**Hand-over note: axis motor for a robot maker**

The customer builds industrial robots and needs a servo motor for a main axis, with holding brake and resolver. Their plants take 6,000 a year, spares included. Spares travel singly by carrier, and bearings marked by vibration come back to us. So do motors whose feedback needs re-zeroing, so a replacement must run as fitted.

**Performance**
- 18 N m at standstill, 54 N m for 2 s, 4,000 rpm at most, in short moves.
- 560 V DC link. The drive gives 16 A continuous and 50 A peak.
- The brake holds 18 N m with power off. Its supply is 24 V, 1 A.
- No fan or liquid. Heat may leave through the gear housing; ambient reaches 40 °C.
- The drive must be able to read the winding's temperature.

**Fixed interfaces**
- IEC flange FF215: four M12 screws on a 215 mm circle, spigot 180 j6, 4 mm high.
- Plain shaft end 32 k6 x 80 mm for a clamping set, with an M12 centre thread.
- M23 plugs, six-pole power and twelve-pole signal. Both cables must be able to leave to either side, chosen on site.

**Loads and life**
- 870 N radial at the middle of the shaft end and 350 N axial either way, in any mounting position.
- Bearings: 10,000 h at 3,000 rpm.

**Room and mass**
- At most 230 mm behind the flange face, inside a 215 mm square.
- Connectors no higher than 155 mm above the shaft's axis.
- At most 25 kg.

**Environment and service**
- IP64: dust and splashing water.
- With the drive dead, a fitter must be able to turn the axis with hand tools, without taking the motor off.

**Price**
They expect about €650 ex works at this volume. Processes and suppliers are open.

The designer's answer:

## What the axis asks of the motor

The bearings sit 22 and 156 mm behind the flange face, and the 870 N acts 40 mm in front of it. The front bearing therefore carries 870 x 196 / 134 = 1,270 N and the rear one 400 N. At the shaft's 32 mm step, bending is 35 N m, or 11 MPa, and 54 N m of torque adds 8 MPa of shear. Even tripled for the fillet's notch, both stay far below C45's fatigue strength. Fits and bearings decide the shaft, not strength.

The hard limits are 230 mm of length, the heat at standstill and the price.

## Fitting everything into 230 mm

| Choice | Taken | Alternative | Why it loses |
|---|---|---|---|
| Housing | The painted stator stack, clamped between two shields | Separate housing round the stack | One more casting, and one more joint in the heat's way |
| Winding | Twelve tooth coils, heads 17 mm high | Distributed winding, heads about 35 mm | 209 + 2 x 18 = 245 mm, over the limit |
| Brake | Rear shield | Behind the front bearing | Its leads would have to pass the stator |
| Flange | 192 mm square, corners cut | The usual 250 mm round flange | Wider than 215 mm |
| Shields | Aluminium, about 2.6 kg with the cover | Cast iron | Adds about 4.3 kg, which takes 22.5 kg past 25 |

## Torque from 54 mm of rotor

The rotor is 114 mm across its magnets and 54 mm long. At 18 N m its surface carries 18 / (2π x 0.057² x 0.054) = 16 kPa, moderate for a motor cooled through its flange.

Eight poles turn in a 116 mm bore. A 0.3 mm glass bandage holds the 4 mm magnets and leaves 0.7 mm of air. Cogging repeats every 15°, so the magnets form two rows offset by 7.5°. One rotor sheet serves both: its keyway lies 3.75° off a pole, and the rear pack is turned over.

Each coil has 34 turns of two 1.25 mm wires, four coils to a phase. I estimate 1.42 N m/A and 86 V per 1,000 rpm, hot. That needs 12.7 A at standstill, and 344 V at 4,000 rpm against the 396 V that a 560 V link gives. A phase holds about 25 m of wire, some 0.26 Ω hot, so 13 A loses about 130 W.

The field alternates at 267 Hz at full speed. Sheets of 0.35 mm would lose less, but the stack would need about 159 instead of 111. The price decides for 0.5 mm.

## A shaft held forward by springs

The front bearing, a 6208, locates the shaft between a shoulder and a circlip. The rear one, a 6206, slides in its seat. Three nested wave washers push it forward with 3 x 168 = 504 N. Thrust and rotor weight together are about 413 N, so at nominal spring load the shaft stays forward in any position. Spring tolerance and O-ring friction must still be shown to fit in the 91 N between. Bearing play then never reaches the brake's 0.3 mm gap, and in transit the balls stay loaded up to 504 / 63 = 8 g along the shaft.

The preload costs life. At worst the front bearing sees 917 N axially, an equivalent load of about 2.3 kN. With a rating near 30 kN that gives roughly 12,000 h at 3,000 rpm.

## One shim for three settings

The stack's length can vary by 0.25 mm either way. One nut clamps shim, brake hub, hub spacer, rear bearing, resolver spacer and resolver rotor against one shaft shoulder. A single shim, picked between 0.5 and 1.5 mm, therefore sets brake gap, spring height and resolver position together. A hole from the resolver housing lets a dial gauge read the armature's stroke.

The brake is a bought permanent-magnet unit: 22 N m, 24 V, 20 W.

## A spare zeroed at the factory

The resolver has four pole pairs, as the motor has. A slot in the shaft, in line with the rotor's key, clocks its rotor to the magnets. Its stator is turned to zero with direct current in the winding, then clamped by three cleats.

## Leads, earth and sealing

Angled M23 receptacles keep the cables low. The power elbow turns 270°. The signal elbow turns 220°, because the rear shield blocks the rest. A moulded guard carries the winding's jumpers and walls them off from the armature. Phase and sensor leads meet the stator through a blind-mating connector, so no lead needs a spare loop.

Two slotted spring sleeves centre the shields. They also touch a bare edge of every sheet, which earths the stack and the front shield. O-rings, a gasket and joint sealant close the body; the front bearing's lips close the shaft.

## How the pieces are made

| Piece | Material | Process | What it asks of the shape |
|---|---|---|---|
| Front shield | A356 | Gravity die casting, turned, milled | Draft and fillets; allows the 12 mm flange, where a pressure die tends to leave pores |
| Rear shield, cover | A380 | Die casting, milled | Draft, even walls, cored holes |
| Stator and rotor sheets | M400-50A | Stamping from bonding-varnished coil | One sheet shape for each stack |
| Balancing plates | Stainless 304 | Stamping | Round holes, no bends |
| Shaft | C45 | Turning, milling, grinding; hexagon still to be induction-hardened | Centres at both ends |
| Spacers, cleats | 11SMnPb30 | Turning | Round parts |
| Lead guard, winding caps | PPS-GF40 | Injection moulding | Draft along the axis |
| Wedges, separators | Phenolic laminate | Sawing | Plain strips |
| Gasket | FKM | Die cutting | Flat |

Bearings, brake, resolver, magnets, connectors, sleeves and fasteners are bought.

## Assembly and service

1. Bond, wind and impregnate the stator.
2. Press the rotor packs on the shaft, glue and bandage the magnets, and balance.
3. Fit the rotor into the front shield, then guide the stator over it on two rods against the magnets' pull.
4. Pick the shim and fit the brake hub. Guide on the rear shield, already wired, and tighten four M8 tie screws. They have about 13 mm of thread in the aluminium at the sleeves, and more at the other two.
5. Fit and zero the resolver, then close the cover.

For a dead axis, the fitter locks off the supply, secures the arm against falling, unscrews the plug in the cover and turns the shaft with a 13 mm socket. An open brake lets the arm drop, so it stays closed and slips. Even if it grips at twice its rated 22 N m, and 18 N m of load is added, that takes 62 N m, or about 210 N on a 300 mm handle. The hexagon's flats then see 62,000 / (6 x 5 x 3.1² / 2) = 430 MPa, at or past the yield of C45. It must be induction-hardened before release, which isn't in the model yet. Slipping wears the brake, so its hold must be tested before the axis runs again.

## Check against the brief

| Target | Verdict |
|---|---|
| 18 N m; 54 N m for 2 s; 4,000 rpm | To be tested |
| 560 V link; 16 A and 50 A | To be tested; estimates 13 A and 41 A |
| Brake 18 N m; 24 V, 1 A | Supply met: under 0.9 A. Holding torque to be confirmed: 22 N m rated, but heat weakens the magnets; the supplier must state the hot value |
| No fan or liquid, 40 °C ambient | To be tested on a cooling flange |
| Winding temperature | Pt1000 on the rear winding head; ask the customer whether the drive reads it |
| Flange, spigot, shaft end, thread | Met: four 14 mm holes on 215 mm, 180 j6 x 4 mm, 32 k6 x 80 mm, M12 |
| M23 plugs, either side | Met: 6 and 12 poles, both elbows reach either side |
| 870 N and 350 N, any position | 870 N met: 11 MPa at the shaft's step. 350 N open: 504 N preload against 413 N, before tolerance and friction |
| 10,000 h | Fatigue life met by calculation: about 12,000 h. Grease life when hot is still to be worked out |
| 230 mm behind the flange | Met: 209 mm, or 220 mm with the signal elbow turned to the rear |
| 215 mm square | Met: 192 mm |
| 155 mm above the axis | Met: 137 mm |
| 25 kg | Met: 22.5 kg |
| IP64 | To be tested |
| Bearings unmarked by transport | To be tested |
| Replacement without re-zeroing | Zeroed at the factory; to be tested after carriage |
| Turning a dead axis | Not met until the 13 mm hexagon is hardened for about 62 N m against the closed brake |
| €650 | Not costed; needs quotes for 6,000 a year. Stack as housing, 0.5 mm sheet and bought brake and resolver serve it |

Trade-offs that stay open:
- Continuous torque falls to an estimated 14 N m at 3,000 rpm, and the peak is available only to about 3,400 rpm. The customer must say whether the short moves need more.
- Full rearward thrust takes an estimated 0.06 mm off the brake's gap; its supplier must confirm release at 0.24 mm.
- No separate oil seal is fitted at the shaft. If gear oil can reach it, one must be added.

design.py (build123d, millimetres) builds the pieces and their assembly, and ends with product, the parts list, where each made piece names the folder of its shop programs. Its other words: bodies: what moves as one, the first standing still; joins: how the copies of a body hold; joints: a tree, each at 0 in the pose drawn; after: joints that move first; holds_by: the pair that keeps a setting, or hand, or load; stops: copies that meet at the end of a range; cables: drawn only; order: each copy with the way it comes from, and how far; show: about six seconds of the product at work; stands: false if it is held, hung or bolted down; mounted: what a wall, door or bench holds; part_of: the larger machine; in_place: wound, tied or threaded where it sits; carries: the load of its use; yearly: how many are made in a year; spec: the ratings, loads, sizes and flows of such a product; drives: what moves each axis. Part 1 of 3:

FILE: design.py
"""Servo motor for a robot's main axis: 18 N m at standstill, 4000 rpm at most, with holding brake and resolver.

The pieces on the motor's axis are built with z along the shaft, z = 0 at the flange face, and y toward the connectors.
"""

import functools
import math

from build123d import *


# Flange and body
FLANGE_HALF = 96
FLANGE_CORNER = 74  # where the cut corners begin
FLANGE_CORNER_R = 5
FLANGE_T, FLANGE_BLEND = 12, 1.5
BOLT_CIRCLE, BOLT_HOLE, BOLT_MOUTH = 215, 14, 15.4  # IEC 60072 FF215, for M12
BOLT_SPOT, BOLT_SEAT, BOLT_SPOT_H = 20.5, -11, 4  # spot faces for ISO 7092 M12 washers, let into the walls beside them
SPIGOT_D, SPIGOT_H = 180, 4  # IEC 60072 FF215, j6
DISH_D, DISH_Z = 170, -3
HUB_D, HUB_Z = 90, -2.5
BODY_HALF = 95.5
NOTCH = 66  # the long corners are recessed for the mounting screws
LOBE_R, NOTCH_R = 7, 6
STACK_FRONT = -36.5
SHEET = 0.5
STATOR_SHEETS = 111  # one more or less brings the pressed stack within 0.25 of its length
STACK = STATOR_SHEETS * SHEET
STACK_REAR = STACK_FRONT - STACK
STACK_MID = STACK_FRONT - STACK / 2
BODY_REAR = -164
BODY_EDGE_R = 3.5

# Die castings. The front shield's flange is too thick for a pressure die, so it is poured in a gravity die
STOCK, FRONT_STOCK = 0.6, 1.2  # on machined faces
WALL = 4
FILLET, FRONT_FILLET, REAR_FILLET = 1.5, 3, 1
FRONT_DRAFT, FRONT_ROOM_DRAFT = 1, 2
REAR_DRAFT, STAR_DRAFT, ROOM_DRAFT, BOSS_DRAFT, PIN_DRAFT = 0.6, 0.9, 1.7, 3, 2
DEEP_ROOM_DRAFT, RIB_DRAFT = 1.2, 1
FRONT_FLOOR, REAR_FLOOR = -8, -159.5
RIBS, RIB_W, FRONT_RIB_H, REAR_RIB_H = 8, 4, 6, 8
LEAD_IN = 0.5

# Tie screws, M8, in a pinwheel
TIE_AT = (86, 53.5)
TIE_BOSS_R = 8
TIE_SEAT = -153
TIE_D, TIE_L, TIE_WASHER_T = 8, 140, 1.6
TIE_TAP, TIE_DRILL = 24.5, 28.5  # depths from the joint face
RECESS_R = 10
# Two slotted sleeves spring against the bare edge of every sheet and into both shields: they centre the shields and earth the stack
SLEEVE_D, SLEEVE_WALL, SLEEVE_L, SLEEVE_SLOT = 11, 1, 70, 1  # DIN 7346
SLEEVE_SEAT = 8.5  # the longest sleeve that is sold stays off the seats' floors

# Resolver housing and cover
STAR_HALF, STAR_FLAT, STAR_WAIST, STAR_R = 77, 36, 52, 10
STAR_REAR = -196
GASKET_T, GASKET_GAP = 1.5, 1.2  # 60 Shore A, squeezed by a fifth
LAND_D, GASKET_HOLE = 7, 7.2  # a land round each screw stops the cover on the housing
COVER_FACE = STAR_REAR - GASKET_GAP
COVER_REAR = -209
COVER_WALL = 3
COVER_SCREW_AT = (64.5, -32)
COVER_SCREW_SEAT, COVER_SCREW_L = -204, 16
COVER_TAP, COVER_DRILL = 9.5, 12.5
COVER_POCKET_AT = (72, -27.5)  # cores out the screw boss
TONGUE_W = 14
PLUG_D, PLUG_PITCH, PLUG_L = 25, 1.5, 5.5  # EN 60423 M25 x 1.5, flush with the cover, over the shaft's hexagon
PLUG_HEAD_D, PLUG_HEAD_T = 31, 4  # its rim seats on the cover, round the O-ring
PLUG_SEAT, PLUG_SEAT_D = COVER_REAR + PLUG_HEAD_T, 32
PLUG_BOSS_D, PLUG_BOSS_Z = 37, -198

# Bearings: bore, outside, width, inner ring's rim, outer ring's rim, ball
FRONT_BEARING = (40, 80, 18, 52.6, 69.8, 11.9)  # ISO 15, 6208
REAR_BEARING = (30, 62, 16, 40.4, 54, 9.5)  # ISO 15, 6206
BALLS = 9
FRONT_BEARING_Z = -31  # its inner face
FRONT_SHOULDER_D, FRONT_HUB_END = 72, -33.5
SHIM_D, SHIM_T = 63, 0.5  # DIN 988, picked to leave the outer ring no end float
BORE_CLIP_T, BORE_CLIP_GROOVE, BORE_CLIP_SLOT = 2.5, 83.5, 2.65  # DIN 472, 80 x 2.5
BORE_CLIP_Z = FRONT_BEARING_Z + FRONT_BEARING[2] + SHIM_T
REAR_BEARING_Z = -164  # its outer face
# Three nested wave washers hold the shaft forward with 500 N, more than the rated thrust and the rotor's weight, so the bearings' play never reaches the brake.
WAVES, WAVE_T, WAVE_H, WAVE_FREE = 3, 0.7, 2.1, 4.5  # each gives 70 N a mm
WAVE_Z = REAR_BEARING_Z - WAVE_H - (WAVES - 1) * WAVE_T
SEAT_CORD, SEAT_GROOVE, SEAT_GROOVE_W = 2, 1.6, BORE_CLIP_SLOT  # an O-ring round each outer ring seals its seat and keeps it from creeping when hot
FRONT_CORD_Z, REAR_CORD_Z = -19, -154

# Shaft
SHAFT_D, SHAFT_L = 32, 80  # k6
END_TAP = (12, 28, 37)  # M12: size, thread, drilled depth
END_MOUTH, CENTRE_ANGLE = 14.5, 60  # both ends have a seat for a DIN 806 centre
BEARING_PRESS = 0.015  # m5
COLLAR_D = 50
CORE_SEAT_D, CORE_PRESS = 45, 0.05  # knurled
BRAKE_SEAT_D, SLIP = 35, 0.02
STUB_D = 17
STUB_END, STUB_PITCH, STUB_RELIEF_D, STUB_RELIEF_L = -192.5, 1, 15.4, 2  # M17 x 1
STUB_SLOT_W, STUB_SLOT_DEPTH, STUB_SLOT_Z = 4, 1.5, -176  # for the DIN 5406 tab washer and the resolver's nose
NUT_D, NUT_T, NUT_SLOT = 28, 5, 4  # DIN 981 KM3
TAB_WASHER_D, TAB_WASHER_TIPS, TAB_WASHER_T = 24, 32, 1  # DIN 5406 MB3
HEX_AF, HEX_D, HEX_L = 13, 14.4, 5  # a socket turns the axis here when the drive is dead
SHAFT_END = STUB_END - HEX_L
CENTRE_PILOT, CENTRE_MOUTH, CENTRE_DEPTH = 2.5, 5.3, 5  # DIN 332 A
# DIN 6885 A keys: width, height, length, depth in the shaft, middle. Both lie in line with the stub's slot, which clocks the resolver to the magnets
ROTOR_KEY = (14, 9, 56, 5.5, -64)
BRAKE_KEY = (10, 8, 18, 5, -109.5)
# The nut clamps shim, brake hub, hub spacer, rear bearing, resolver spacer and resolver against one shoulder, so that one shim places them all
SPACER_D, SPACER_FLANGE_D, SPACER_FLANGE_T, SPACER_PLAY, SPACER_EDGE = 36, 44, 3, 0.06, 0.3
SPACER_RELIEF = 1.5  # this chamfer of the resolver spacer faces the resolver, and keeps it off the stator's winding head

# Stator: 12 slots
SLOTS = 12
SLOT_PITCH = 360 / SLOTS
STATOR_BORE = 116
TOOTH_W, TOOTH_ROOT = 16, 83
SLOT_MOUTH, SHOE_BACK = 4, 60  # the winding needle's lane is as wide as the mouth, down to the slot's bottom; copper fills 45% of the rest
LINER_T, LINER_CUFF = 0.25, 2.5  # it stands out of the stack, for creepage
WEDGE_W, WEDGE_T, WEDGE_L = 14.5, 1.5, 60
SEPARATOR_T, SEPARATOR_W, SEPARATOR_L = 3.5, 23, 76  # fills the needle's lane afterwards
CAP_T, CAP_D, CAP_WALL = 2.5, 180, 2
SADDLE_H, CAP_INNER_H, CAP_OUTER_H = 4.5, 13, 17
PEG_D, PEG_L, PEG_CIRCLE, PEG_PLAY = 3, 3, 175, 0.4
COIL_IN, COIL_OUT = 62, 82.5

# Rotor: 8 poles in two staggered rows, each on a pack that is baked to length
POLES = 8
ROTOR_SHEETS = 108
ROTOR_FRONT = -37
ROTOR_REAR = ROTOR_FRONT - ROTOR_SHEETS * SHEET
ROW_L = ROTOR_SHEETS * SHEET / 2
CORE_D = 106
CORE_HOLE, CORE_HOLE_CIRCLE = 12, 74
RIDGE_W, RIDGE_H = 5.2, 0.8
MAGNET_T, MAGNET_EDGE, MAGNET_ARC, MAGNET_CROWN = 4, 1.6, 39, 20
MAGNET_L = 26.6
STAGGER = 7.5  # the keyway lies half of this off a pole, and the rear pack is turned over
CORE_KEYWAY_W, CORE_KEYWAY_DEPTH = ROTOR_KEY[0] + 0.05, 3.9
BANDAGE_T = 0.3
PLATE_D, PLATE_T = 112, 2
PLATE_HOLES, PLATE_HOLE, PLATE_HOLE_CIRCLE = 16, 5, 96

# Brake
BRAKE_D, BRAKE_BORE = 102, 50
BRAKE_HUB_Z, BRAKE_HUB_L = -100, 21
BRAKE_SHIM = (36, 45, 1)  # DIN 988, picked between 0.5 and 1.5: it takes up the stack's length for air gap, wave spring and resolver
BRAKE_SHOULDER = BRAKE_HUB_Z + BRAKE_SHIM[2]
BRAKE_POLE_Z, BRAKE_SEAT_Z = -119, -145
BRAKE_GAP, ARMATURE_T, LEAF_T = 0.3, 5, 0.5
LEAF_Z = BRAKE_POLE_Z + ARMATURE_T + BRAKE_GAP
BRAKE_BASE_T, BRAKE_WINDOW = 7, (32, 46)
BRAKE_MAGNET = (70, 90, 2)  # magnetised along the axis, in series between the two poles
BRAKE_SHELF_T, BRAKE_BYPASS, BRAKE_COIL_L = 6, 0.5, 10  # the coil drives the magnet's flux off the armature, across this gap
BRAKE_SHELF_Z = BRAKE_SEAT_Z + BRAKE_BASE_T + BRAKE_MAGNET[2]
BRAKE_PILOT_L, BRAKE_LIP_D = 2, 38  # the pilot keeps the bearing in the rear shield; when that is pulled, its lip draws the bearing off by its inner ring
BRAKE_RIVET_CIRCLE = 78
BRAKE_SCREW_CIRCLE, BRAKE_SCREW_L, BRAKE_SCREW_HOLE = 88, 25, 5.5
GAUGE_R, GAUGE_ANGLE, GAUGE_D = 49.5, 292.5, 5  # a dial's stylus reaches the armature here, from the resolver housing, and reads the air gap

# Resolver, size 21
RESOLVER_D, RESOLVER_BORE = 52.4, 33
RESOLVER_FRONT, RESOLVER_REAR = -168, -186
RESOLVER_SEAT, RESOLVER_FLANGE_D, RESOLVER_FLANGE_T = -180, 58, 3
CLEAT_CIRCLE, CLEAT_ANGLES = 66, (30, 150, 270)
CLEAT_D, CLEAT_T, CLEAT_FOOT_D, CLEAT_HOLE = 13, 2.5, 7.5, 4.5
CLEAT_FOOT = RESOLVER_FLANGE_T - 0.2  # short of its boss, so that the rim pinches the flange
CLEAT_TAP, CLEAT_DRILL = 8.5, 11.5

# M23 receptacles: x and z of the swivel, height of the pad
POWER_AT = (30, -113, 96)
SIGNAL_AT = (-19, -180, 78)
POWER_PAD_W, POWER_PAD_END, SIGNAL_PAD_W = 38, -134, 30
POWER_RANGE = (-180, 90)
SIGNAL_RANGE = (-200, 20)  # sold with 270 degrees too, but the rear shield is in its barrel's way; its stop is drawn there
BASE_W, BASE_SCREWS, BASE_SEAT, BASE_H = 28, 22, 4.5, 11.5
BASE_TAP, BASE_DRILL, BASE_RIB_W, BASE_RIB_H = 6.5, 7.5, 5.6, 9.2  # blind, as they lie outside the O-ring
LEAD_HOLE, LEAD_DEPTH = 17, 11
LINING_T, LINING_UP, LINING_DOWN = 0.4, 3, 6  # lines the lead hole
SWIVEL_D, SWIVEL_FOOT, STOP_ARC = 21, 5, 20
ELBOW_D, ELBOW_H, ELBOW_L = 26, 27, 21
BARREL_D, BARREL_BORE, BARREL_TIP = 23, 20, 40  # M23 x 1
INSERT_BACK, INSERT_FACE, PIN_BACK, PIN_TIP = 20, 28, 16, 39
POWER_PIN, SIGNAL_PIN = 2, 1
SEAL_BORE, SEAL_CORD, SEAL_GROOVE = 19, 1.5, 1.15

# Leads
EARTH_R, EARTH_ANGLE, EARTH_TURN = 63, 45, 118
EARTH_TAP, EARTH_DRILL = 9, 11.5
EARTH_WASHER = (4.1, 7.6, 0.9)  # DIN 127 B
LUG_T, LUG_L, LUG_TUBE = 1.6, 14, 4.2
SENSOR_HOLE_AT, SENSOR_HOLE = (-20, 56), 7
SENSOR_R, SENSOR_ANGLE, SENSOR_SIZE = 71.5, 105, (4, 10, 3)
PHASE_WIRE, BRAKE_WIRE, SIGNAL_WIRE, SENSOR_WIRE = 2.8, 1.6, 1, 1.4

# Lead guard: it carries the jumpers and the winding's plug, and walls all leads off from what turns
GUARD_FRONT, GUARD_T, GUARD_END = -114, 2.5, -130
GUARD_BACK = GUARD_FRONT - GUARD_T
GUARD_BORE, GUARD_WALL, GUARD_DRAFT = 106, 2, 1
SPOKE_W, GUARD_TOOTH_L = 5, 3
LANE_PITCH = 6.5
LANES = [65 + LANE_PITCH * k for k in range(3)]  # radii of the jumpers
COMB_T, COMB_H = 2, 4
JUMPER_Z = GUARD_BACK - PHASE_WIRE / 2 - 0.1

# Winding connector: it mates as the rear shield goes on
WINDING_AT = (0, LANES[1])
WINDING_PLUG, WINDING_NOSE, WINDING_SOCKET = (13, 20, 6.5), (10, 17, 7), (15, 22, 21)
WINDING_PLAY, WINDING_PIN, WINDING_PEG = 0.3, 2.5, 3
SOCKET_EARS, SOCKET_EAR_W, SOCKET_EAR_T = (13, 68), 9, 2.5
SOCKET_LEAD_Z = -135

# Latching plugs of brake and resolver
MINI_PITCH, MINI_T, MINI_H, MINI_WALL, MINI_FLOOR, MINI_TOP = 2, 6, 9, 0.8, 2, 12
MINI_PLAY, MINI_BARB, MINI_CATCH = 0.1, 0.45, 6.5
BRAKE_POLES, BRAKE_PLUG_ANGLE, BRAKE_PLUG_Z = 2, 68, -141
RESOLVER_POLES, RESOLVER_PLUG_ANGLE, RESOLVER_PLUG_R = 6, 100, 19

LABEL_T = 0.15
WARNING_SIDE, WARNING_Z, WARNING_OFF = 27, -69, (4, 10)
STICKER_D, STICKER_Z = 20, -22
RATING_SIZE, RATING_AT = (38, 25), (-26, -140)
STACK_LABEL_SIZE, STACK_LABEL_AT = (20, 30), (44.5, -61)  # under the paint

PITCH = {3: 0.5, 4: 0.7, 5: 0.8, 6: 1, 8: 1.25, 12: 1.75}
TAP_DRILL = {3: 2.5, 4: 3.3, 5: 4.2, 8: 6.8, 12: 10.2}
DRILL_POINT = 140
UP = (Align.CENTER, Align.CENTER, Align.MIN)
DOWN = (Align.CENTER, Align.CENTER, Align.MAX)


def tan(degrees):
    return math.tan(math.radians(degrees))


def turned(point, degrees):
    """The point (x, y, ...) turned about z; what follows x and y stays."""
    c, s = math.cos(math.radians(degrees)), math.sin(math.radians(degrees))
    return (point[0] * c - point[1] * s, point[0] * s + point[1] * c, *point[2:])


def polar(radius, degrees):
    return turned((radius, 0), degrees)


def fourfold(points):
    return [turned(p, 90 * k) for k in range(4) for p in points]


def outline(corners, z=0):
    """A face at height z through corners (x, y) or (x, y, radius)."""
    points = [c[:2] for c in corners]
    clockwise = sum(a[0] * b[1] - a[1] * b[0] for a, b in zip(points, points[1:] + points[:1])) < 0
    with BuildSketch() as flat:
        Polygon(*(points[::-1] if clockwise else points), align=None)
        for radius in sorted({c[2] for c in corners if len(c) > 2}):
            spots = [c[:2] for c in corners if c[2:] == (radius,)]
            fillet([v for v in flat.vertices() if any(math.dist((v.X, v.Y), s) < 1e-4 for s in spots)], radius)
    return flat.sketch.face().moved(Pos(0, 0, z))


def drafted(corners, start, end, angle):
    """A prism through these corners at the height start, which narrows by the draft angle toward the height end."""
    way = 1 if end > start else -1
    with BuildPart() as prism:
        extrude(outline(corners, start), abs(end - start), dir=(0, 0, way))
        draft(prism.faces().sort_by(Axis.Z)[1:-1], Plane((0, 0, start), z_dir=(0, 0, way)), angle)
    return prism.part


def bar(start, end, width, radius):
    """The corners of a rib or boss that lies along x."""
    return [(start, -width / 2, radius), (end, -width / 2, radius), (end, width / 2, radius), (start, width / 2, radius)]


def section(corners):
    """Half a section through corners (r, z) or (r, z, radius), to revolve about z."""
    return Plane.XZ * outline(corners)


def sector(inner, outer, start, end, z=0):
    """Part of a ring, between two angles."""
    with BuildSketch() as flat:
        Circle(outer)
        Circle(inner, mode=Mode.SUBTRACT)
        Polygon((0, 0), *[polar(2 * outer, start + (end - start) * k / 4) for k in range(5)], align=None, mode=Mode.INTERSECT)
    return flat.sketch.face().moved(Pos(0, 0, z))


def looking_back(z):
    """A plane whose normal points to the rear; x stays, y is reversed."""
    return Plane((0, 0, z), x_dir=(1, 0, 0), z_dir=(0, 0, -1))


def edges_at(part, z):
    return part.edges().filter_by(lambda e: abs(e.bounding_box().min.Z - z) < 1e-3 and abs(e.bounding_box().max.Z - z) < 1e-3)


def root_edges(part, z):
    """The edges where something stands on the flat face at this height."""
    face = part.faces().filter_by(Plane.XY).filter_by(lambda f: abs(f.center().Z - z) < 1e-3).sort_by(SortBy.AREA)[-1]
    return face.inner_wires()[0].edges()


def tapped_hole(d, thread, drilled, mouth=None, angle=90):
    """The room of a blind tapped hole that runs from the origin to -z, with its countersink and the drill's point."""
    core, lip = TAP_DRILL[d] / 2, (mouth or d + 0.6) / 2
    with BuildPart() as hole:
        revolve(section([(0, 0), (lip, 0), (d / 2, (d / 2 - lip) / tan(angle / 2)), (d / 2, -thread), (core, -thread), (core, -drilled), (0, -drilled - core / tan(DRILL_POINT / 2))]), Axis.Z)
    return hole.part


def core_pin(d, depth, draft=PIN_DRAFT):
    """The room that a die's pin leaves, d across at the origin and narrowing to -z."""
    return Solid.make_cone(d / 2, d / 2 - depth * tan(draft), depth, looking_back(0))


def ring(bore, outside, height):
    with BuildPart() as part:
        with BuildSketch():
            Circle(outside / 2)
            Circle(bore / 2, mode=Mode.SUBTRACT)
        extrude(amount=height)
    return part.part


# Outlines


def body_corners(grow=0):
    half, notch = BODY_HALF + grow, NOTCH + grow
    return fourfold([(half, -notch, LOBE_R + grow), (half, notch, LOBE_R + grow), (notch, notch, NOTCH_R - grow)])


def room_corners():
    """The inside of both shields at the joint face, with a boss for each tie screw."""
    half, notch, x, y = BODY_HALF - WALL, NOTCH - WALL, TIE_AT[0] - TIE_BOSS_R, TIE_AT[1] - TIE_BOSS_R
    return fourfold([(half, -notch, 3.5), (half, y, 3.5), (x, y, TIE_BOSS_R), (x, notch, 3.5), (notch, notch, NOTCH_R + WALL)])


def star_corners():
    return fourfold([(STAR_HALF, -STAR_FLAT, STAR_R), (STAR_HALF, STAR_FLAT, STAR_R), (STAR_WAIST, STAR_WAIST, 6)])


def housing_corners():
    """The resolver housing at its root: one corner of each lobe is drawn in to a round boss for the cover's screw."""
    grow = 0.5
    half, boss = STAR_HALF + grow, COVER_SCREW_AT[0] + 7
    return fourfold([(boss, -35.5, 7), (boss, -26, 1.5), (half, -24, 2.5), (half, STAR_FLAT + grow, STAR_R + grow), (STAR_WAIST + grow, STAR_WAIST + grow, 6)])


def star_room_corners():
    """The inside of the resolver housing and the cover at the gasket."""
    half, boss, side, waist = STAR_HALF - 4, COVER_SCREW_AT[0] - 5.5, COVER_SCREW_AT[1] + 5.5, STAR_WAIST - 3.5
    return fourfold([(boss, -41.5, 3), (boss, side, 4.5), (half - 7, side, 3), (half, side + 7, 4), (half, STAR_FLAT - 2.5, STAR_R - 4), (waist, waist, 9)])


def slot_corners(inset=0):
    """One side of a stator slot, which lies along x: from the back of the tooth's shoe to the bottom."""
    half, flank, root = SLOT_PITCH / 2, TOOTH_W / 2 + inset, TOOTH_ROOT - inset
    cos = math.cos(math.radians(half))
    back = SHOE_BACK + inset
    return [(back, back * tan(half) - flank / cos, 0.5 - inset), turned((root, -flank, 0.5 - inset), half), (root / cos, 0, 3 - inset)]


def both_sides(side):
    """Corners from one side of the x axis, with their mirror images; the last lies on the axis."""
    return [(c[0], -c[1], *c[2:]) for c in side[:-1]] + side[::-1]


def slot_outline():
    return both_sides([(STATOR_BORE / 2 - 3, SLOT_MOUTH / 2, 0.5), (SHOE_BACK, SLOT_MOUTH / 2, 0.5), *slot_corners()])


def rotor_corners():
    """The ridge that stands between two magnets, along x."""
    return [(CORE_D / 2 - 2, -RIDGE_W / 2), (CORE_D / 2 + RIDGE_H, -RIDGE_W / 2, 0.3), (CORE_D / 2 + RIDGE_H, RIDGE_W / 2, 0.3), (CORE_D / 2 - 2, RIDGE_W / 2)]


def keyway_corners(radius):
    """The keyway in the bore of the rotor's sheets and plates."""
    return [turned(c, 90 + STAGGER / 2) for c in bar(CORE_SEAT_D / 2 - 4, CORE_SEAT_D / 2 + CORE_KEYWAY_DEPTH, CORE_KEYWAY_W, radius)]


TIES = fourfold([TIE_AT])
SLEEVES = TIES[::2]
BOLTS = fourfold([polar(BOLT_CIRCLE / 2, 45)])
PEGS = fourfold([polar(PEG_CIRCLE / 2, 45)])
COVER_SCREWS = fourfold([COVER_SCREW_AT])
BRAKE_SCREWS = fourfold([polar(BRAKE_SCREW_CIRCLE / 2, 45)])
CLEATS = [polar(CLEAT_CIRCLE / 2, a) for a in CLEAT_ANGLES]
EARTH_AT = polar(EARTH_R, EARTH_ANGLE)
SOCKET_SCREWS = [(side * SOCKET_EARS[0], SOCKET_EARS[1]) for side in (-1, 1)]
WINDING_PEGS = [(0, LANES[0]), (0, LANES[2])]
GAUGE_AT = polar(GAUGE_R, GAUGE_ANGLE)
WALL_HOLES = [SENSOR_HOLE_AT, GAUGE_AT]  # both hold the casting on the mill; then they pass the sensor's leads and the dial's stylus
CORE_HOLES = [polar(CORE_HOLE_CIRCLE / 2, 360 / POLES * k) for k in range(POLES)]
TRIM_HOLES = [polar(PLATE_HOLE_CIRCLE / 2, 360 / PLATE_HOLES * (k + 0.5)) for k in range(PLATE_HOLES)]
BASE_HOLES = fourfold([(BASE_SCREWS / 2, BASE_SCREWS / 2)])
POWER_PINS = [(0, 0), *(polar(5.9, 72 * k) for k in range(5))]
SIGNAL_PINS = [*(polar(6.3, 180 + 40 * k) for k in range(9)), *(polar(2.3, 120 * k) for k in range(3))]
TEETH = [SLOT_PITCH * (k + 0.5) for k in range(SLOTS)]


# Shields and cover


@functools.cache
def front_shield_casting():
    grow, joint = FLANGE_HALF - BODY_HALF, STACK_FRONT - FRONT_STOCK
    flange = fourfold([(FLANGE_HALF, -FLANGE_CORNER, FLANGE_CORNER_R), (FLANGE_HALF, FLANGE_CORNER, FLANGE_CORNER_R)])
    spigot, dish, hub, bore, shoulder = SPIGOT_D / 2 + FRONT_STOCK, DISH_D / 2, HUB_D / 2, FRONT_BEARING[1] / 2, FRONT_SHOULDER_D / 2
    with BuildPart() as room:
        add(drafted(room_corners(), joint, FRONT_FLOOR, FRONT_ROOM_DRAFT))
        revolve(section([(0, FRONT_FLOOR), (hub + 1.5, FRONT_FLOOR), (hub + 0.5, FRONT_HUB_END, FILLET), (0, FRONT_HUB_END)]), Axis.Z, mode=Mode.SUBTRACT)
        with PolarLocations(0, RIBS):  # from the hub to the wall, low under the winding head
            add(drafted(bar(bore, FLANGE_HALF + 5, RIB_W + 1, 1), FRONT_FLOOR + 1, FRONT_FLOOR - FRONT_RIB_H, BOSS_DRAFT), mode=Mode.SUBTRACT)
        fillet(edges_at(room, FRONT_FLOOR), FILLET)
    with BuildPart() as shield:
        Box(3 * FLANGE_HALF, 3 * FLANGE_HALF, FLANGE_T, align=DOWN)
        add(drafted(body_corners(grow), 0, joint, FRONT_DRAFT))
        fillet(root_edges(shield, -FLANGE_T), FLANGE_BLEND)
        add(drafted(flange, 0, joint, FRONT_DRAFT), mode=Mode.INTERSECT)
        extrude(outline(flange), FRONT_STOCK)
        add(room.part, mode=Mode.SUBTRACT)
        # Spigot and dish
        top = SPIGOT_H + FRONT_STOCK
        revolve(section([(dish - 3, 0), (spigot + 2, 0), (spigot + 2, FRONT_STOCK), (spigot + 0.15, FRONT_STOCK, FILLET), (spigot, top), (dish - 3, top)]), Axis.Z)
        revolve(section([(0, top), (dish + 0.15, top), (dish - 0.9, DISH_Z, FRONT_FILLET), (hub + 0.8, DISH_Z), (hub - 1.6, HUB_Z + FRONT_STOCK), (0, HUB_Z + FRONT_STOCK)]), Axis.Z, mode=Mode.SUBTRACT)
        # Cored bore
        seat, core = FRONT_BEARING_Z + FRONT_STOCK, bore - FRONT_STOCK
        revolve(section([(0, 0), (core + 0.3, 0), (core - 0.8, seat, FILLET), (shoulder - FRONT_STOCK + 0.2, seat), (shoulder - FRONT_STOCK - 0.1, joint), (0, joint)]), Axis.Z, mode=Mode.SUBTRACT)
    return shield.part


def front_bore_corners():
    """The turned bore from the hub's face to behind the bearing's shoulder, as (r, z)."""
    bore, groove, shoulder = FRONT_BEARING[1] / 2, BORE_CLIP_GROOVE / 2, FRONT_SHOULDER_D / 2
    slot = BORE_CLIP_Z + BORE_CLIP_T
    return [(bore + 0.8, HUB_Z), (bore, HUB_Z - 0.8), (bore, slot), (groove, slot), (groove, slot - BORE_CLIP_SLOT), (bore, slot - BORE_CLIP_SLOT),
            (bore, FRONT_BEARING_Z, 0.4), (shoulder, FRONT_BEARING_Z), (shoulder, STACK_FRONT)]


def sleeve_seat():
    """The room of a sleeve's seat, from the origin to -z."""
    r = SLEEVE_D / 2
    with BuildPart() as seat:
        revolve(section([(0, 0), (r + LEAD_IN, 0), (r, -LEAD_IN), (r, -SLEEVE_SEAT), (0, -SLEEVE_SEAT)]), Axis.Z)
    return seat.part


def seat_groove(size):
    """The room of the O-ring's groove in the seat of this bearing, about z = 0."""
    return ring(size[1] - 1, size[1] + 2 * SEAT_GROOVE, SEAT_GROOVE_W).moved(Pos(0, 0, -SEAT_GROOVE_W / 2))


def make_front_shield():
    spigot, far = SPIGOT_D / 2, 2 * FLANGE_HALF
    with BuildPart() as shield:
        add(front_shield_casting())
        # Turned in one chucking: flange face, spigot, hub face, bearing seat and circlip groove
        revolve(section([(far, 0), (spigot, 0, 0.4), (spigot, SPIGOT_H - LEAD_IN), (spigot - LEAD_IN, SPIGOT_H), (0, SPIGOT_H), (0, 2 * SPIGOT_H), (far, 2 * SPIGOT_H)]), Axis.Z, mode=Mode.SUBTRACT)
        revolve(section([(0, 0), (HUB_D / 2 + 2, 0), (HUB_D / 2 + 2, HUB_Z), *front_bore_corners(), (0, STACK_FRONT)]), Axis.Z, mode=Mode.SUBTRACT)
        with Locations((0, 0, FRONT_CORD_Z)):
            add(seat_groove(FRONT_BEARING), mode=Mode.SUBTRACT)
        with Locations(*BOLTS):
            CounterSinkHole(BOLT_HOLE / 2, BOLT_MOUTH / 2, FLANGE_T + 1, 90)
        # From the rear: joint face, spot faces, tie threads and sleeve seats
        split(bisect_by=Plane.XY.offset(STACK_FRONT))
        with Locations(*[(*p, BOLT_SEAT) for p in BOLTS]):
            Cylinder(BOLT_SPOT / 2, BOLT_SPOT_H, align=DOWN, mode=Mode.SUBTRACT)
        with Locations(*[Location((*p, STACK_FRONT), (180, 0, 0)) for p in TIES]):
            add(tapped_hole(TIE_D, TIE_TAP, TIE_DRILL), mode=Mode.SUBTRACT)
        with Locations(*[Location((*p, STACK_FRONT), (180, 0, 0)) for p in SLEEVES]):
            add(sleeve_seat(), mode=Mode.SUBTRACT)
    return shield.part


def recess_corners(wall=0):
    """The corner of the +x lobe that is cut back for a tie screw's head, with a wall round it if one is given."""
    r, far = RECESS_R + wall, BODY_HALF + 5
    x, y = TIE_AT[0] - r, TIE_AT[1] - r
    return [(x, y, r), (far, y), (far, NOTCH + 5), (x, NOTCH + 5)]


def screw_ribs(at, floor, end):
    """Two ribs on the wall under a receptacle, from the floor of the room to the height end, which take its blind threads."""
    x, _, top = at
    half, low = BASE_RIB_W / 2, top - BASE_RIB_H - (abs(end - floor) * tan(RIB_DRAFT))
    half += abs(end - floor) * tan(RIB_DRAFT)
    return [drafted([(u - half, low, 2), (u + half, low, 2), (u + half, top), (u - half, top)], floor, end, RIB_DRAFT) for u in (x - BASE_SCREWS / 2, x + BASE_SCREWS / 2)]


@functools.cache
def rear_shield_casting():
    joint, rim, seat, stub = STACK_REAR + STOCK, STAR_REAR - STOCK, BRAKE_SEAT_Z + STOCK, RESOLVER_SEAT - STOCK
    bore, pilot = REAR_BEARING[1] / 2, RESOLVER_D / 2
    hub, boss = bore + 5, BRAKE_SCREW_CIRCLE / 2
    with BuildPart() as room:
        add(drafted(room_corners(), joint, REAR_FLOOR, DEEP_ROOM_DRAFT))
        revolve(section([(0, REAR_FLOOR), (hub + 0.6, REAR_FLOOR), (hub, seat), (0, seat)]), Axis.Z, mode=Mode.SUBTRACT)
        with PolarLocations(0, RIBS):
            add(drafted(bar(hub - 2, BODY_HALF + 5, RIB_W, 1), REAR_FLOOR - 1, REAR_FLOOR + REAR_RIB_H, PIN_DRAFT), mode=Mode.SUBTRACT)
        with PolarLocations(0, 4, 45):
            add(drafted(bar(hub - 4, boss, 7, 1), REAR_FLOOR - 1, seat, PIN_DRAFT), mode=Mode.SUBTRACT)
        for radius, spots in ((6.8, BRAKE_SCREWS), (4.9, [EARTH_AT, *SOCKET_SCREWS])):
            with Locations(*[(*p, REAR_FLOOR - 1) for p in spots]):
                Cone(radius, radius - 0.7, seat - REAR_FLOOR + 1, align=UP, mode=Mode.SUBTRACT)
        fillet(edges_at(room, REAR_FLOOR), REAR_FILLET)
        with PolarLocations(0, 4):
            add(drafted(recess_corners(WALL), REAR_FLOOR - 1, TIE_SEAT + WALL, BOSS_DRAFT), mode=Mode.SUBTRACT)
        add(screw_ribs(POWER_AT, REAR_FLOOR - 1, POWER_AT[1] + BASE_W / 2), mode=Mode.SUBTRACT)
    with BuildPart() as star_room:
        add(drafted(star_room_corners(), rim, BODY_REAR, ROOM_DRAFT))
        revolve(section([(0, BODY_REAR), (hub + 0.2, BODY_REAR), (hub - 0.2, WAVE_Z - 3, 2), (pilot + 5.5, WAVE_Z - 5, 2), (pilot + 5, stub), (0, stub)]), Axis.Z, mode=Mode.SUBTRACT)
        with Locations(*[(*p, stub) for p in CLEATS]):
            Cone(4.4, 5.2, BODY_REAR + 1 - stub, align=UP, mode=Mode.SUBTRACT)
        fillet(edges_at(star_room, BODY_REAR), REAR_FILLET)
        add(screw_ribs(SIGNAL_AT, BODY_REAR + 1, SIGNAL_AT[1] - BASE_W / 2), mode=Mode.SUBTRACT)
    with BuildPart() as shield:
        add(drafted(body_corners(), STACK_REAR, BODY_REAR, REAR_DRAFT))
        fillet(edges_at(shield, BODY_REAR), BODY_EDGE_R)
        with PolarLocations(0, 4):
            add(drafted(recess_corners(), BODY_REAR, TIE_SEAT, BOSS_DRAFT), mode=Mode.SUBTRACT)
        fillet([e for e in edges_at(shield, TIE_SEAT) if max(abs(e.center().X), abs(e.center().Y)) > BODY_HALF - 4 or min(abs(e.center().X), abs(e.center().Y)) > NOTCH - 4], 2.5)
        extrude(outline(body_corners(), STACK_REAR), STOCK)
        add(drafted(housing_corners(), BODY_REAR, rim, STAR_DRAFT))
        fillet(root_edges(shield, BODY_REAR), REAR_FILLET)
        # Pads for the receptacles
        for (x, _, top), width, start, end in ((POWER_AT, POWER_PAD_W, joint, POWER_PAD_END), (SIGNAL_AT, SIGNAL_PAD_W, BODY_REAR, rim)):
            cast_top = top + 0.3 + (start - end) * tan(STAR_DRAFT)
            add(drafted([(x - width / 2, top - 4), (x + width / 2, top - 4), (x + width / 2, cast_top), (x - width / 2, cast_top)], start, end, STAR_DRAFT))
        add(room.part, mode=Mode.SUBTRACT)
        add(star_room.part, mode=Mode.SUBTRACT)
        # Cored holes
        revolve(section([(0, seat), (bore - 0.3, seat), (bore - 1.1, WAVE_Z + STOCK, 1), (pilot - 1, WAVE_Z + STOCK), (pilot - 0.3, stub), (0, stub)]), Axis.Z, mode=Mode.SUBTRACT)
        with Locations(*[Location((*p, z), (turn, 0, 0)) for p in TIES for z, turn in ((joint, 0), (TIE_SEAT, 180))]):
            add(core_pin(SLEEVE_D - 0.5, (joint - TIE_SEAT) / 2, 1.5), mode=Mode.SUBTRACT)
        with Locations(*[(*p, seat) for p in BRAKE_SCREWS]):
            add(core_pin(BRAKE_SCREW_HOLE - 0.2, seat - BODY_REAR), mode=Mode.SUBTRACT)
        with Locations(*[(*p, REAR_FLOOR) for p in WALL_HOLES]):
            add(core_pin(SENSOR_HOLE + 1, REAR_FLOOR - BODY_REAR, 5), mode=Mode.SUBTRACT)
        with Locations(*[(*p, REAR_FLOOR) for p in COVER_SCREWS]):
            add(core_pin(7.5, 21, 2.2), mode=Mode.SUBTRACT)
        with Locations(*[(*p, seat) for p in (EARTH_AT, *SOCKET_SCREWS)], *[Location((*p, z), (180, 0, 0)) for spots, z in ((COVER_SCREWS, rim), (CLEATS, stub)) for p in spots]):
            add(core_pin(2.8, 8), mode=Mode.SUBTRACT)
    return shield.part


def pad_plane(at):
    """The top of a receptacle's pad: x toward the shaft end, z outward."""
    return Plane((at[0], at[2], at[1]), x_dir=(0, 0, 1), z_dir=(0, 1, 0))


def make_rear_shield():
    bore, pilot = REAR_BEARING[1] / 2, RESOLVER_D / 2
    with BuildPart() as shield:
        add(rear_shield_casting())
        # From the front: joint face, brake seat, bearing seat and resolver pilot in line
        split(bisect_by=Plane.XY.offset(STACK_REAR), keep=Keep.BOTTOM)
        with BuildSketch(Plane.XY.offset(BRAKE_SEAT_Z)):
            Circle(math.hypot(*SOCKET_EARS) + 6)
        extrude(amount=2 * STOCK, mode=Mode.SUBTRACT)
        revolve(section([(0, BRAKE_SEAT_Z), (bore + LEAD_IN, BRAKE_SEAT_Z), (bore, BRAKE_SEAT_Z - LEAD_IN), (bore, WAVE_Z), (pilot, WAVE_Z),
                         (pilot, RESOLVER_SEAT + LEAD_IN), (pilot + LEAD_IN, RESOLVER_SEAT), (0, RESOLVER_SEAT)]), Axis.Z, mode=Mode.SUBTRACT)
        with Locations(*[(*p, STACK_REAR) for p in SLEEVES]):
            add(sleeve_seat(), mode=Mode.SUBTRACT)
        with Locations((0, 0, REAR_CORD_Z)):
            add(seat_groove(REAR_BEARING), mode=Mode.SUBTRACT)
        with Locations(*[(*p, BRAKE_SEAT_Z) for p in (EARTH_AT, *SOCKET_SCREWS)]):
            add(tapped_hole(4, EARTH_TAP, EARTH_DRILL), mode=Mode.SUBTRACT)
        # From the rear: gasket face, resolver seat, screw holes
        split(bisect_by=Plane.XY.offset(STAR_REAR))
        with BuildSketch(looking_back(RESOLVER_SEAT)):
            Circle(CLEAT_CIRCLE / 2 + 8)
        extrude(amount=2 * STOCK, mode=Mode.SUBTRACT)
        with Locations(*[(*p, BODY_REAR) for p in BRAKE_SCREWS]):
            Cylinder(BRAKE_SCREW_HOLE / 2, BRAKE_SEAT_Z - BODY_REAR, align=UP, mode=Mode.SUBTRACT)
        with Locations(*[Location((*p, STAR_REAR), (180, 0, 0)) for p in COVER_SCREWS]):
            add(tapped_hole(4, COVER_TAP, COVER_DRILL), mode=Mode.SUBTRACT)
        with Locations(*[Location((*p, RESOLVER_SEAT), (180, 0, 0)) for p in CLEATS]):
            add(tapped_hole(4, CLEAT_TAP, CLEAT_DRILL), mode=Mode.SUBTRACT)
        # From above: the pads, each with a lead hole and four blind M3 threads
        for at, start, end in ((POWER_AT, STACK_REAR, POWER_PAD_END), (SIGNAL_AT, BODY_REAR, STAR_REAR)):
            with Locations(pad_plane(at)):
                with Locations(((start + end) / 2 - at[1], 0)):
                    Box(start - end, POWER_PAD_W + 2, 3, align=UP, mode=Mode.SUBTRACT)
                CounterSinkHole(LEAD_HOLE / 2, LEAD_HOLE / 2 + LEAD_IN, LEAD_DEPTH, 90)
                with Locations(*BASE_HOLES):
                    add(tapped_hole(3, BASE_TAP, BASE_DRILL, 3.2), mode=Mode.SUBTRACT)
    return shield.part


@functools.cache
def rear_cover_casting():
    floor, tab = COVER_REAR + COVER_WALL, STAR_HALF - 4.4
    with BuildPart() as room:
        add(drafted(star_room_corners(), COVER_FACE, floor, BOSS_DRAFT + 0.5))
        revolve(section([(0, floor), (PLUG_BOSS_D / 2 + 0.5, floor), (PLUG_BOSS_D / 2, PLUG_BOSS_Z, 1), (0, PLUG_BOSS_Z)]), Axis.Z, mode=Mode.SUBTRACT)
        fillet(edges_at(room, floor), FILLET)
    with BuildPart() as cover:
        add(drafted(star_corners(), COVER_FACE, COVER_REAR, 1.5))
        fillet(edges_at(cover, COVER_REAR), 3)
        add(room.part, mode=Mode.SUBTRACT)
        # Four tongues enter the housing and centre the cover; four lands stop it
        with PolarLocations(0, 4):
            with Locations((0, -TONGUE_W / 2)):
                add(drafted(bar(tab - 3, tab + 0.6, TONGUE_W, 1.2), floor - 1, STAR_REAR + 2.5, BOSS_DRAFT))
        with Locations(*[(*p, COVER_FACE) for p in COVER_SCREWS]):
            Cone(LAND_D / 2, LAND_D / 2 - 0.1, GASKET_GAP, align=UP)
        # Cored holes for the screws and the plug
        with Locations(*[Location((*p, COVER_REAR), (180, 0, 0)) for p in COVER_SCREWS]):
            add(core_pin(8.6, COVER_SCREW_SEAT - COVER_REAR, 4.5), mode=Mode.SUBTRACT)
        with Locations(*[(*p, STAR_REAR) for p in COVER_SCREWS]):
            add(core_pin(5.2, STAR_REAR - COVER_SCREW_SEAT, 3), mode=Mode.SUBTRACT)
        with Locations(*[(*p, COVER_FACE) for p in fourfold([COVER_POCKET_AT])]):
            add(core_pin(4, COVER_FACE - floor - 1, 3.6), mode=Mode.SUBTRACT)
        with Locations(looking_back(COVER_REAR)):
            add(core_pin(PLUG_SEAT_D - 0.8, PLUG_SEAT - STOCK - COVER_REAR, 4), mode=Mode.SUBTRACT)
        fillet(edges_at(cover, PLUG_SEAT - STOCK), 1)
        with Locations((0, 0, PLUG_BOSS_Z)):
            add(core_pin(PLUG_D - PLUG_PITCH - 0.6, PLUG_BOSS_Z - PLUG_SEAT + STOCK, 3.2), mode=Mode.SUBTRACT)
    return cover.part


def make_rear_cover():
    with BuildPart() as cover:
        add(rear_cover_casting())
        with Locations(looking_back(COVER_REAR)):  # seat and thread for the plug
            CounterBoreHole(PLUG_D / 2, PLUG_SEAT_D / 2, PLUG_SEAT - COVER_REAR, PLUG_BOSS_Z - COVER_REAR + 1)
    return cover.part


def make_cover_gasket():
    with BuildPart() as gasket:
        with BuildSketch():
            add(outline(star_corners()))
            add(outline(star_room_corners()), mode=Mode.SUBTRACT)
            with Locations(*COVER_SCREWS):
                Circle(GASKET_HOLE / 2, mode=Mode.SUBTRACT)
        extrude(amount=GASKET_T)
    return gasket.part


def make_locating_sleeve():  # DIN 7346, as fitted
    with BuildPart() as sleeve:
        add(ring(SLEEVE_D - 2 * SLEEVE_WALL, SLEEVE_D, SLEEVE_L))
        chamfer(sleeve.edges().filter_by(GeomType.CIRCLE).group_by(SortBy.RADIUS)[-1], LEAD_IN)
        Box(SLEEVE_D, SLEEVE_SLOT, SLEEVE_L, align=(Align.MIN, Align.CENTER, Align.MIN), mode=Mode.SUBTRACT)
    return sleeve.part


def make_resolver_cleat():
    with BuildPart() as cleat:
        Cylinder(CLEAT_D / 2, CLEAT_T, align=DOWN)
        Cylinder(CLEAT_FOOT_D / 2, CLEAT_FOOT, align=UP)
        chamfer(edges_at(cleat, CLEAT_FOOT), 0.3)
        Hole(CLEAT_HOLE / 2)
    return cleat.part


# Stator


def make_stator_lamination():
    with BuildPart() as sheet:
        with BuildSketch():
            add(outline(body_corners()))
            Circle(STATOR_BORE / 2, mode=Mode.SUBTRACT)
            with PolarLocations(0, SLOTS):
                add(outline(slot_outline()), mode=Mode.SUBTRACT)
            with Locations(*TIES):
                Circle(SLEEVE_D / 2, mode=Mode.SUBTRACT)
            with Locations(*PEGS):
                Circle(PEG_D / 2, mode=Mode.SUBTRACT)
        extrude(amount=SHEET)
    return sheet.part


def saddle_pocket():
    """Cores out the saddle of a tooth along x, from the stack's side."""
    return drafted(bar(SHOE_BACK + 1, TOOTH_ROOT - 0.5, TOOTH_W - 2 * CAP_WALL, 1.5), 0, SADDLE_H - CAP_WALL, BOSS_DRAFT)


def make_winding_cap():
    shoe = STATOR_BORE / 2 + 0.2
    half = SLOT_PITCH / 2
    with BuildPart() as tooth:
        with BuildSketch(Plane.YZ.offset(shoe + 1)) as saddle:  # the coil turns over its round edges
            Rectangle(TOOTH_W, SADDLE_H, align=(Align.CENTER, Align.MIN))
            fillet(saddle.vertices().group_by(Axis.Y)[-1], 2)
        extrude(amount=TOOTH_ROOT + 1 - shoe - 1)
        extrude(sector(shoe, SHOE_BACK, 2.5 - half, half - 2.5), CAP_INNER_H, taper=1)
        with BuildSketch():
            with Locations((TOOTH_ROOT + CAP_WALL / 2 + 0.2, 0)):
                RectangleRounded(CAP_WALL, 2 * TOOTH_W, 0.6)
        extrude(amount=CAP_OUTER_H, taper=1)
        add(saddle_pocket(), mode=Mode.SUBTRACT)
    with BuildPart() as cap:
        with BuildSketch():
            Circle(CAP_D / 2)
            RegularPolygon(TOOTH_ROOT, SLOTS, major_radius=False, mode=Mode.SUBTRACT)
        extrude(amount=CAP_T)
        with PolarLocations(0, SLOTS, half):
            add(tooth.part)
        with Locations(*PEGS):
            add(core_pin(PEG_D - PEG_PLAY, PEG_L))
    return cap.part


def make_slot_liner():
    lip = SLOT_MOUTH / 2 + 1
    wall, inside = both_sides([(SHOE_BACK, lip), *slot_corners()]), both_sides([(SHOE_BACK + LINER_T, lip), *slot_corners(LINER_T)])
    with BuildPart() as liner:
        extrude(outline(wall + inside[::-1]), STACK / 2 + LINER_CUFF, both=True)
    return liner.part


def coil_depth(radius):
    """How deep the wire lies on a tooth at this radius."""
    half = SLOT_PITCH / 2
    return radius * tan(half) - SLOT_MOUTH / 2 / math.cos(math.radians(half)) - TOOTH_W / 2 - LINER_T


def make_coil():  # the room that its turns fill round a tooth along x
    width, length, corner = TOOTH_W + 2 * LINER_T, STACK + 2 * SADDLE_H, 2 + LINER_T
    with BuildPart() as coil:
        for radius in (COIL_IN, COIL_OUT):
            with BuildSketch(Plane.YZ.offset(radius)):
                RectangleRounded(width + 2 * coil_depth(radius), length + 2 * coil_depth(radius), corner + coil_depth(radius))
        loft(ruled=True)
        with BuildSketch(Plane.YZ):
            RectangleRounded(width, length, corner)
        extrude(amount=TOOTH_ROOT, mode=Mode.SUBTRACT)
    return coil.part


def make_slot_wedge():
    with BuildPart() as wedge:
        Box(WEDGE_T, WEDGE_W, WEDGE_L)
    return wedge.part


def make_phase_separator():
    with BuildPart() as separator:
        Box(SEPARATOR_W, SEPARATOR_T, SEPARATOR_L)
    return separator.part


def guard_wall(inner, start, end):
    """Half the section of a round wall with this inner radius, which thins from the height start to its tip at the height end."""
    taper = abs(end - start) * tan(GUARD_DRAFT)
    return section([(inner - taper / 2, start), (inner + GUARD_WALL + taper / 2, start), (inner + GUARD_WALL - taper / 2, end), (inner + taper / 2, end)])


def make_lead_guard():
    collar, rim, seat = STATOR_BORE / 2, TOOTH_ROOT + 0.2, STACK_REAR - CAP_INNER_H
    middle, post = collar + GUARD_WALL / 2, LANE_PITCH - PHASE_WIRE - 0.1
    with BuildPart() as guard:
        with BuildSketch(Plane.XY.offset(GUARD_BACK)) as wheel:
            Circle(rim + GUARD_WALL + 0.3)
            Circle(rim - 0.3, mode=Mode.SUBTRACT)
            with PolarLocations(0, SLOTS):
                Rectangle(rim, SPOKE_W, align=(Align.MIN, Align.CENTER))
            Rectangle(WINDING_PLUG[0], rim, align=(Align.CENTER, Align.MIN))
            Circle(collar + GUARD_WALL + 0.3)
            fillet(wheel.vertices().filter_by(lambda v: abs(v.Y) > 1e-3), 1)
            Circle(GUARD_BORE / 2 - 0.3, mode=Mode.SUBTRACT)
            with Locations(*WINDING_PEGS):
                Circle(WINDING_PEG / 2, mode=Mode.SUBTRACT)
        extrude(amount=GUARD_T)
        # Collar and rim stand on the winding cap's flanges; the skirt reaches over the armature onto the brake's body
        revolve(guard_wall(collar, GUARD_FRONT, seat), Axis.Z)
        revolve(guard_wall(rim, GUARD_FRONT, STACK_REAR - CAP_OUTER_H), Axis.Z)
        revolve(guard_wall(GUARD_BORE / 2, GUARD_BACK, GUARD_END), Axis.Z)
        with PolarLocations(0, 4):  # teeth between the cap's flanges clock it
            add(drafted(bar(middle - 0.7, middle + 0.7, SPOKE_W, 0.4), seat, seat + GUARD_TOOTH_L, GUARD_DRAFT))
        # A comb on each spoke but the plug's holds the jumpers
        with Locations(*[Rot(0, 0, SLOT_PITCH * k) * Pos(lane, 0) for k in range(SLOTS) if SLOT_PITCH * k != 90 for lane in (LANES[0] - LANE_PITCH, *LANES)]):
            add(drafted(bar((LANE_PITCH - post) / 2, (LANE_PITCH + post) / 2, COMB_T, 0.5), GUARD_BACK, GUARD_BACK - COMB_H, GUARD_DRAFT))
    return guard.part


def make_temperature_sensor():
    with BuildPart() as sensor:
        Box(*SENSOR_SIZE, align=DOWN)
        fillet(sensor.edges().filter_by(Axis.Z), 1)
    return sensor.part


# Rotor


def shaft_steps():
    """Diameter, front end and rear end of each step, from the drive end."""
    ends = [(SHAFT_D, 0), (FRONT_BEARING[0] + BEARING_PRESS, FRONT_BEARING_Z), (COLLAR_D, ROTOR_FRONT + PLATE_T), (CORE_SEAT_D + CORE_PRESS, BRAKE_SHOULDER),
            (BRAKE_SEAT_D - SLIP, BRAKE_HUB_Z - BRAKE_HUB_L + 1), (REAR_BEARING[0] + BEARING_PRESS, REAR_BEARING_Z + 1), (STUB_D - SLIP, STUB_END), (HEX_D, SHAFT_END)]
    return [(d, start, end) for (d, end), start in zip(ends, [SHAFT_L] + [z for _, z in ends])]


SHAFT_CHAMFERS = (1, LEAD_IN, 0, LEAD_IN, LEAD_IN, 0.8, 0.7, LEAD_IN)
SHAFT_FILLETS = (1, 0.8, 0, 0.4, 0.5, 0.5, 0.5, 0.4)
KEYS = ((CORE_SEAT_D, ROTOR_KEY), (BRAKE_SEAT_D, BRAKE_KEY))


def shaft_corners(steps):
    """The outline of these steps as (r, z): each has a lead-in at its outer end and a fillet at its shoulder."""
    corners = []
    for k in steps:
        (d, front, rear), chamfer_size, radius = shaft_steps()[k], SHAFT_CHAMFERS[k], SHAFT_FILLETS[k]
        if not radius:
            corners += [(d / 2, front), (d / 2, rear)]
        elif rear >= FRONT_BEARING_Z:
            corners += [(d / 2 - chamfer_size, front), (d / 2, front - chamfer_size), (d / 2, rear, radius)]
        else:
            corners += [(d / 2, front, radius), (d / 2, rear + chamfer_size), (d / 2 - chamfer_size, rear)]
    return corners

def make_shaft():
    pilot, mouth = CENTRE_PILOT / 2, CENTRE_MOUTH / 2
    centre = [(mouth, 0), (pilot, (mouth - pilot) / tan(CENTRE_ANGLE / 2)), (pilot, CENTRE_DEPTH), (0, CENTRE_DEPTH + pilot / tan(DRILL_POINT / 2))]
    with BuildPart() as shaft:
        revolve(section([(0, SHAFT_L), *shaft_corners(range(len(SHAFT_FILLETS))), *[(r, SHAFT_END + depth) for r, depth in centre]]), Axis.Z)
        with Locations((0, 0, SHAFT_L)):
            add(tapped_hole(*END_TAP, END_MOUTH, CENTRE_ANGLE), mode=Mode.SUBTRACT)
        with Locations((0, 0, RESOLVER_REAR + 0.5)):  # the thread's relief lies under the resolver's rotor
            add(ring(STUB_RELIEF_D, NUT_D, STUB_RELIEF_L), mode=Mode.SUBTRACT)
        with BuildSketch(Plane.XY.offset(SHAFT_END)):
            Circle(STUB_D / 2)
            RegularPolygon(HEX_AF / 2, 6, major_radius=False, mode=Mode.SUBTRACT)
        extrude(amount=HEX_L, mode=Mode.SUBTRACT)
        for seat, (width, height, length, depth, z) in KEYS:
            with BuildSketch(pad_plane((0, z, seat / 2 - depth))):
                SlotOverall(length, width)
            extrude(amount=height, mode=Mode.SUBTRACT)
        with BuildSketch(pad_plane((0, SHAFT_END, STUB_D / 2 - STUB_SLOT_DEPTH))):
            SlotOverall(2 * (STUB_SLOT_Z - SHAFT_END), STUB_SLOT_W)
        extrude(amount=2 * STUB_SLOT_DEPTH, mode=Mode.SUBTRACT)
    return shaft.part


def hub_spacer_corners():
    """Half its section, from the bore at the brake's hub round the outside to the bore at the bearing."""
    bore, r, flange = (REAR_BEARING[0] + SPACER_PLAY) / 2, SPACER_D / 2, SPACER_FLANGE_D / 2
    length = BRAKE_HUB_Z - BRAKE_HUB_L - REAR_BEARING_Z - REAR_BEARING[2]
    return [(bore, length - LEAD_IN), (bore + LEAD_IN, length), (flange - SPACER_EDGE, length), (flange, length - SPACER_EDGE), (flange, length - SPACER_FLANGE_T),
            (r, length - SPACER_FLANGE_T, 0.4), (r, SPACER_EDGE), (r - SPACER_EDGE, 0), (bore + LEAD_IN, 0), (bore, LEAD_IN)]


def resolver_spacer_corners():
    """Half its section, from the bore at the bearing round the outside to the bore at the resolver."""
    bore, r, length = (STUB_D + SPACER_PLAY) / 2, SPACER_D / 2, REAR_BEARING_Z - RESOLVER_FRONT
    return [(bore, length - LEAD_IN), (bore + LEAD_IN, length), (r - SPACER_EDGE, length), (r, length - SPACER_EDGE), (r, SPACER_RELIEF), (r - SPACER_RELIEF, 0), (bore + LEAD_IN, 0), (bore, LEAD_IN)]


def make_hub_spacer():
    with BuildPart() as spacer:
        revolve(section(hub_spacer_corners()), Axis.Z)
    return spacer.part


def make_resolver_spacer():
    with BuildPart() as spacer:
        revolve(section(resolver_spacer_corners()), Axis.Z)
    return spacer.part


def make_rotor_lamination():
    with BuildPart() as sheet:
        with BuildSketch():
            Circle(CORE_D / 2)
            with PolarLocations(0, POLES, 180 / POLES):
                add(outline(rotor_corners()))
            Circle(CORE_SEAT_D / 2, mode=Mode.SUBTRACT)
            add(outline(keyway_corners(0.3)), mode=Mode.SUBTRACT)
            with Locations(*CORE_HOLES):  # under the middle of each pole, where little flux runs
                Circle(CORE_HOLE / 2, mode=Mode.SUBTRACT)
        extrude(amount=SHEET)
    return sheet.part


def make_balancing_plate():
    with BuildPart() as plate:
        add(ring(CORE_SEAT_D, PLATE_D, PLATE_T))
        extrude(outline(keyway_corners(PLATE_T / 2)), PLATE_T, mode=Mode.SUBTRACT)
        with Locations(*CORE_HOLES):  # they open the pack's holes as pockets for balancing putty, 220 g mm each
            Hole(CORE_HOLE / 2)
        with Locations(*TRIM_HOLES):  # for the last trim, 4 g mm each
            Hole(PLATE_HOLE / 2)
    return plate.part


def make_magnet():  # thin at its edges against cogging
    inner, half, crown = CORE_D / 2, MAGNET_ARC / 2, MAGNET_CROWN / 2
    with BuildPart() as magnet:
        with BuildSketch():
            with BuildLine():
                back = CenterArc((0, 0), inner, -half, MAGNET_ARC)
                top = CenterArc((0, 0), inner + MAGNET_T, -crown, MAGNET_CROWN)
                for end, side in ((0, -1), (1, 1)):
                    edge = polar(inner + MAGNET_EDGE, side * half)
                    TangentArc(top @ end, edge, tangent=(top % end) * side)
                    Line(edge, back @ end)
            make_face()
        extrude(amount=MAGNET_L, dir=(0, 0, 1))
    return magnet.part


def make_bandage():
    return ring(CORE_D + 2 * MAGNET_T, CORE_D + 2 * (MAGNET_T + BANDAGE_T), 2 * ROW_L)


# Bearings and their rings


def make_bearing_ring(size, inner):
    bore, outside, width, rim, recess, ball = size
    pitch = (bore + outside) / 4
    with BuildPart() as part:
        if inner:
            revolve(section([(bore / 2, 0, 1.1), (rim / 2, 0), (rim / 2, width), (bore / 2, width, 1.1)]), Axis.Z)
        else:
            land = pitch + 0.3 * ball
            revolve(section([(outside / 2, 0, 1.1), (outside / 2, width, 1.1), (recess / 2, width), (recess / 2, width - 2), (land, width - 2), (land, 2), (recess / 2, 2), (recess / 2, 0)]), Axis.Z)
        with Locations((0, 0, width / 2)):  # raceway
            Torus(pitch, ball / 2 + 0.02, mode=Mode.SUBTRACT)
    return part.part


def make_bearing_balls(size):  # in their cage
    bore, outside, width, _, _, ball = size
    pitch = (bore + outside) / 4
    with BuildPart() as balls:
        with Locations((0, 0, width / 2 - 0.8)):
            add(ring(2 * pitch - 0.4 * ball, 2 * pitch + 0.4 * ball, 1.6))
        with Locations((0, 0, width / 2)):
            with PolarLocations(pitch, BALLS):
                Sphere(ball / 2)
    return balls.part


def make_bearing_seal(size):
    lip, rim = size[3] / 2 + 0.03, size[4] / 2
    with BuildPart() as seal:
        revolve(section([(lip, 0), (rim, 0), (rim, 1.7), (lip + 1.6, 1.7), (lip + 1, 1), (lip, 1)]), Axis.Z)
    return seal.part


def make_bore_circlip():  # DIN 472
    outer, lug, width, hole, gap = BORE_CLIP_GROOVE / 2, 8.5, 7, 3, 10
    reach, across = outer - lug + hole, gap / 2 + hole
    turn = math.asin(across / reach)
    with BuildPart() as clip:
        with BuildSketch() as flat:
            Circle(outer + width)
            with Locations((0, -0.2 * width)):
                Circle(outer - 0.8 * width, mode=Mode.SUBTRACT)  # off centre: the ring thins towards its lugs
            with Locations(Location((0, 0, 0), (0, 0, math.degrees(turn)))):
                with Locations((-gap / 4, -outer)):
                    Rectangle(2 * hole + gap / 2, 2 * lug)
            mirror(about=Plane.YZ)
            Circle(outer, mode=Mode.INTERSECT)
            Rectangle(gap, 2 * outer, align=(Align.CENTER, Align.MAX), mode=Mode.SUBTRACT)
            fillet(flat.vertices(), 0.2 * width)
            with Locations(*[(side * across, -reach * math.cos(turn)) for side in (-1, 1)]):
                Circle(hole / 2, mode=Mode.SUBTRACT)
        extrude(amount=BORE_CLIP_T)
    return clip.part


def make_wave_washer():  # at its working height
    bore, outside = 52.3, 61.6
    wave = (WAVE_H - WAVE_T) / 2
    rims = [Edge.make_spline([(*polar(d / 2, a), wave + wave * math.cos(math.radians(3 * a))) for a in range(0, 360, 10)], periodic=True) for d in (bore, outside)]
    with BuildPart() as washer:
        extrude(Face.make_surface_from_curves(*rims), amount=WAVE_T, dir=(0, 0, 1))
    return washer.part


# Permanent-magnet brake


def make_brake_body():  # the inner pole, with its mounting flange
    bore, outside, pilot, lip = BRAKE_BORE / 2, BRAKE_D / 2, REAR_BEARING[1] / 2 - SLIP, BRAKE_LIP_D / 2
    inner, floor, back = BRAKE_WINDOW[0], BRAKE_SEAT_Z + BRAKE_BASE_T, BRAKE_SEAT_Z - BRAKE_PILOT_L
    with BuildPart() as body:
        revolve(section([(bore, BRAKE_POLE_Z), (bore, BRAKE_SEAT_Z + 1), (lip, BRAKE_SEAT_Z + 1), (lip, back), (pilot - LEAD_IN, back), (pilot, back + LEAD_IN), (pilot, BRAKE_SEAT_Z),
                         (outside, BRAKE_SEAT_Z), (outside, floor), (inner, floor), (inner, BRAKE_POLE_Z)]), Axis.Z)
        with Locations(*BRAKE_SCREWS):
            Hole(2.5)
        with Locations(GAUGE_AT):
            Hole(GAUGE_D / 2)
    return body.part
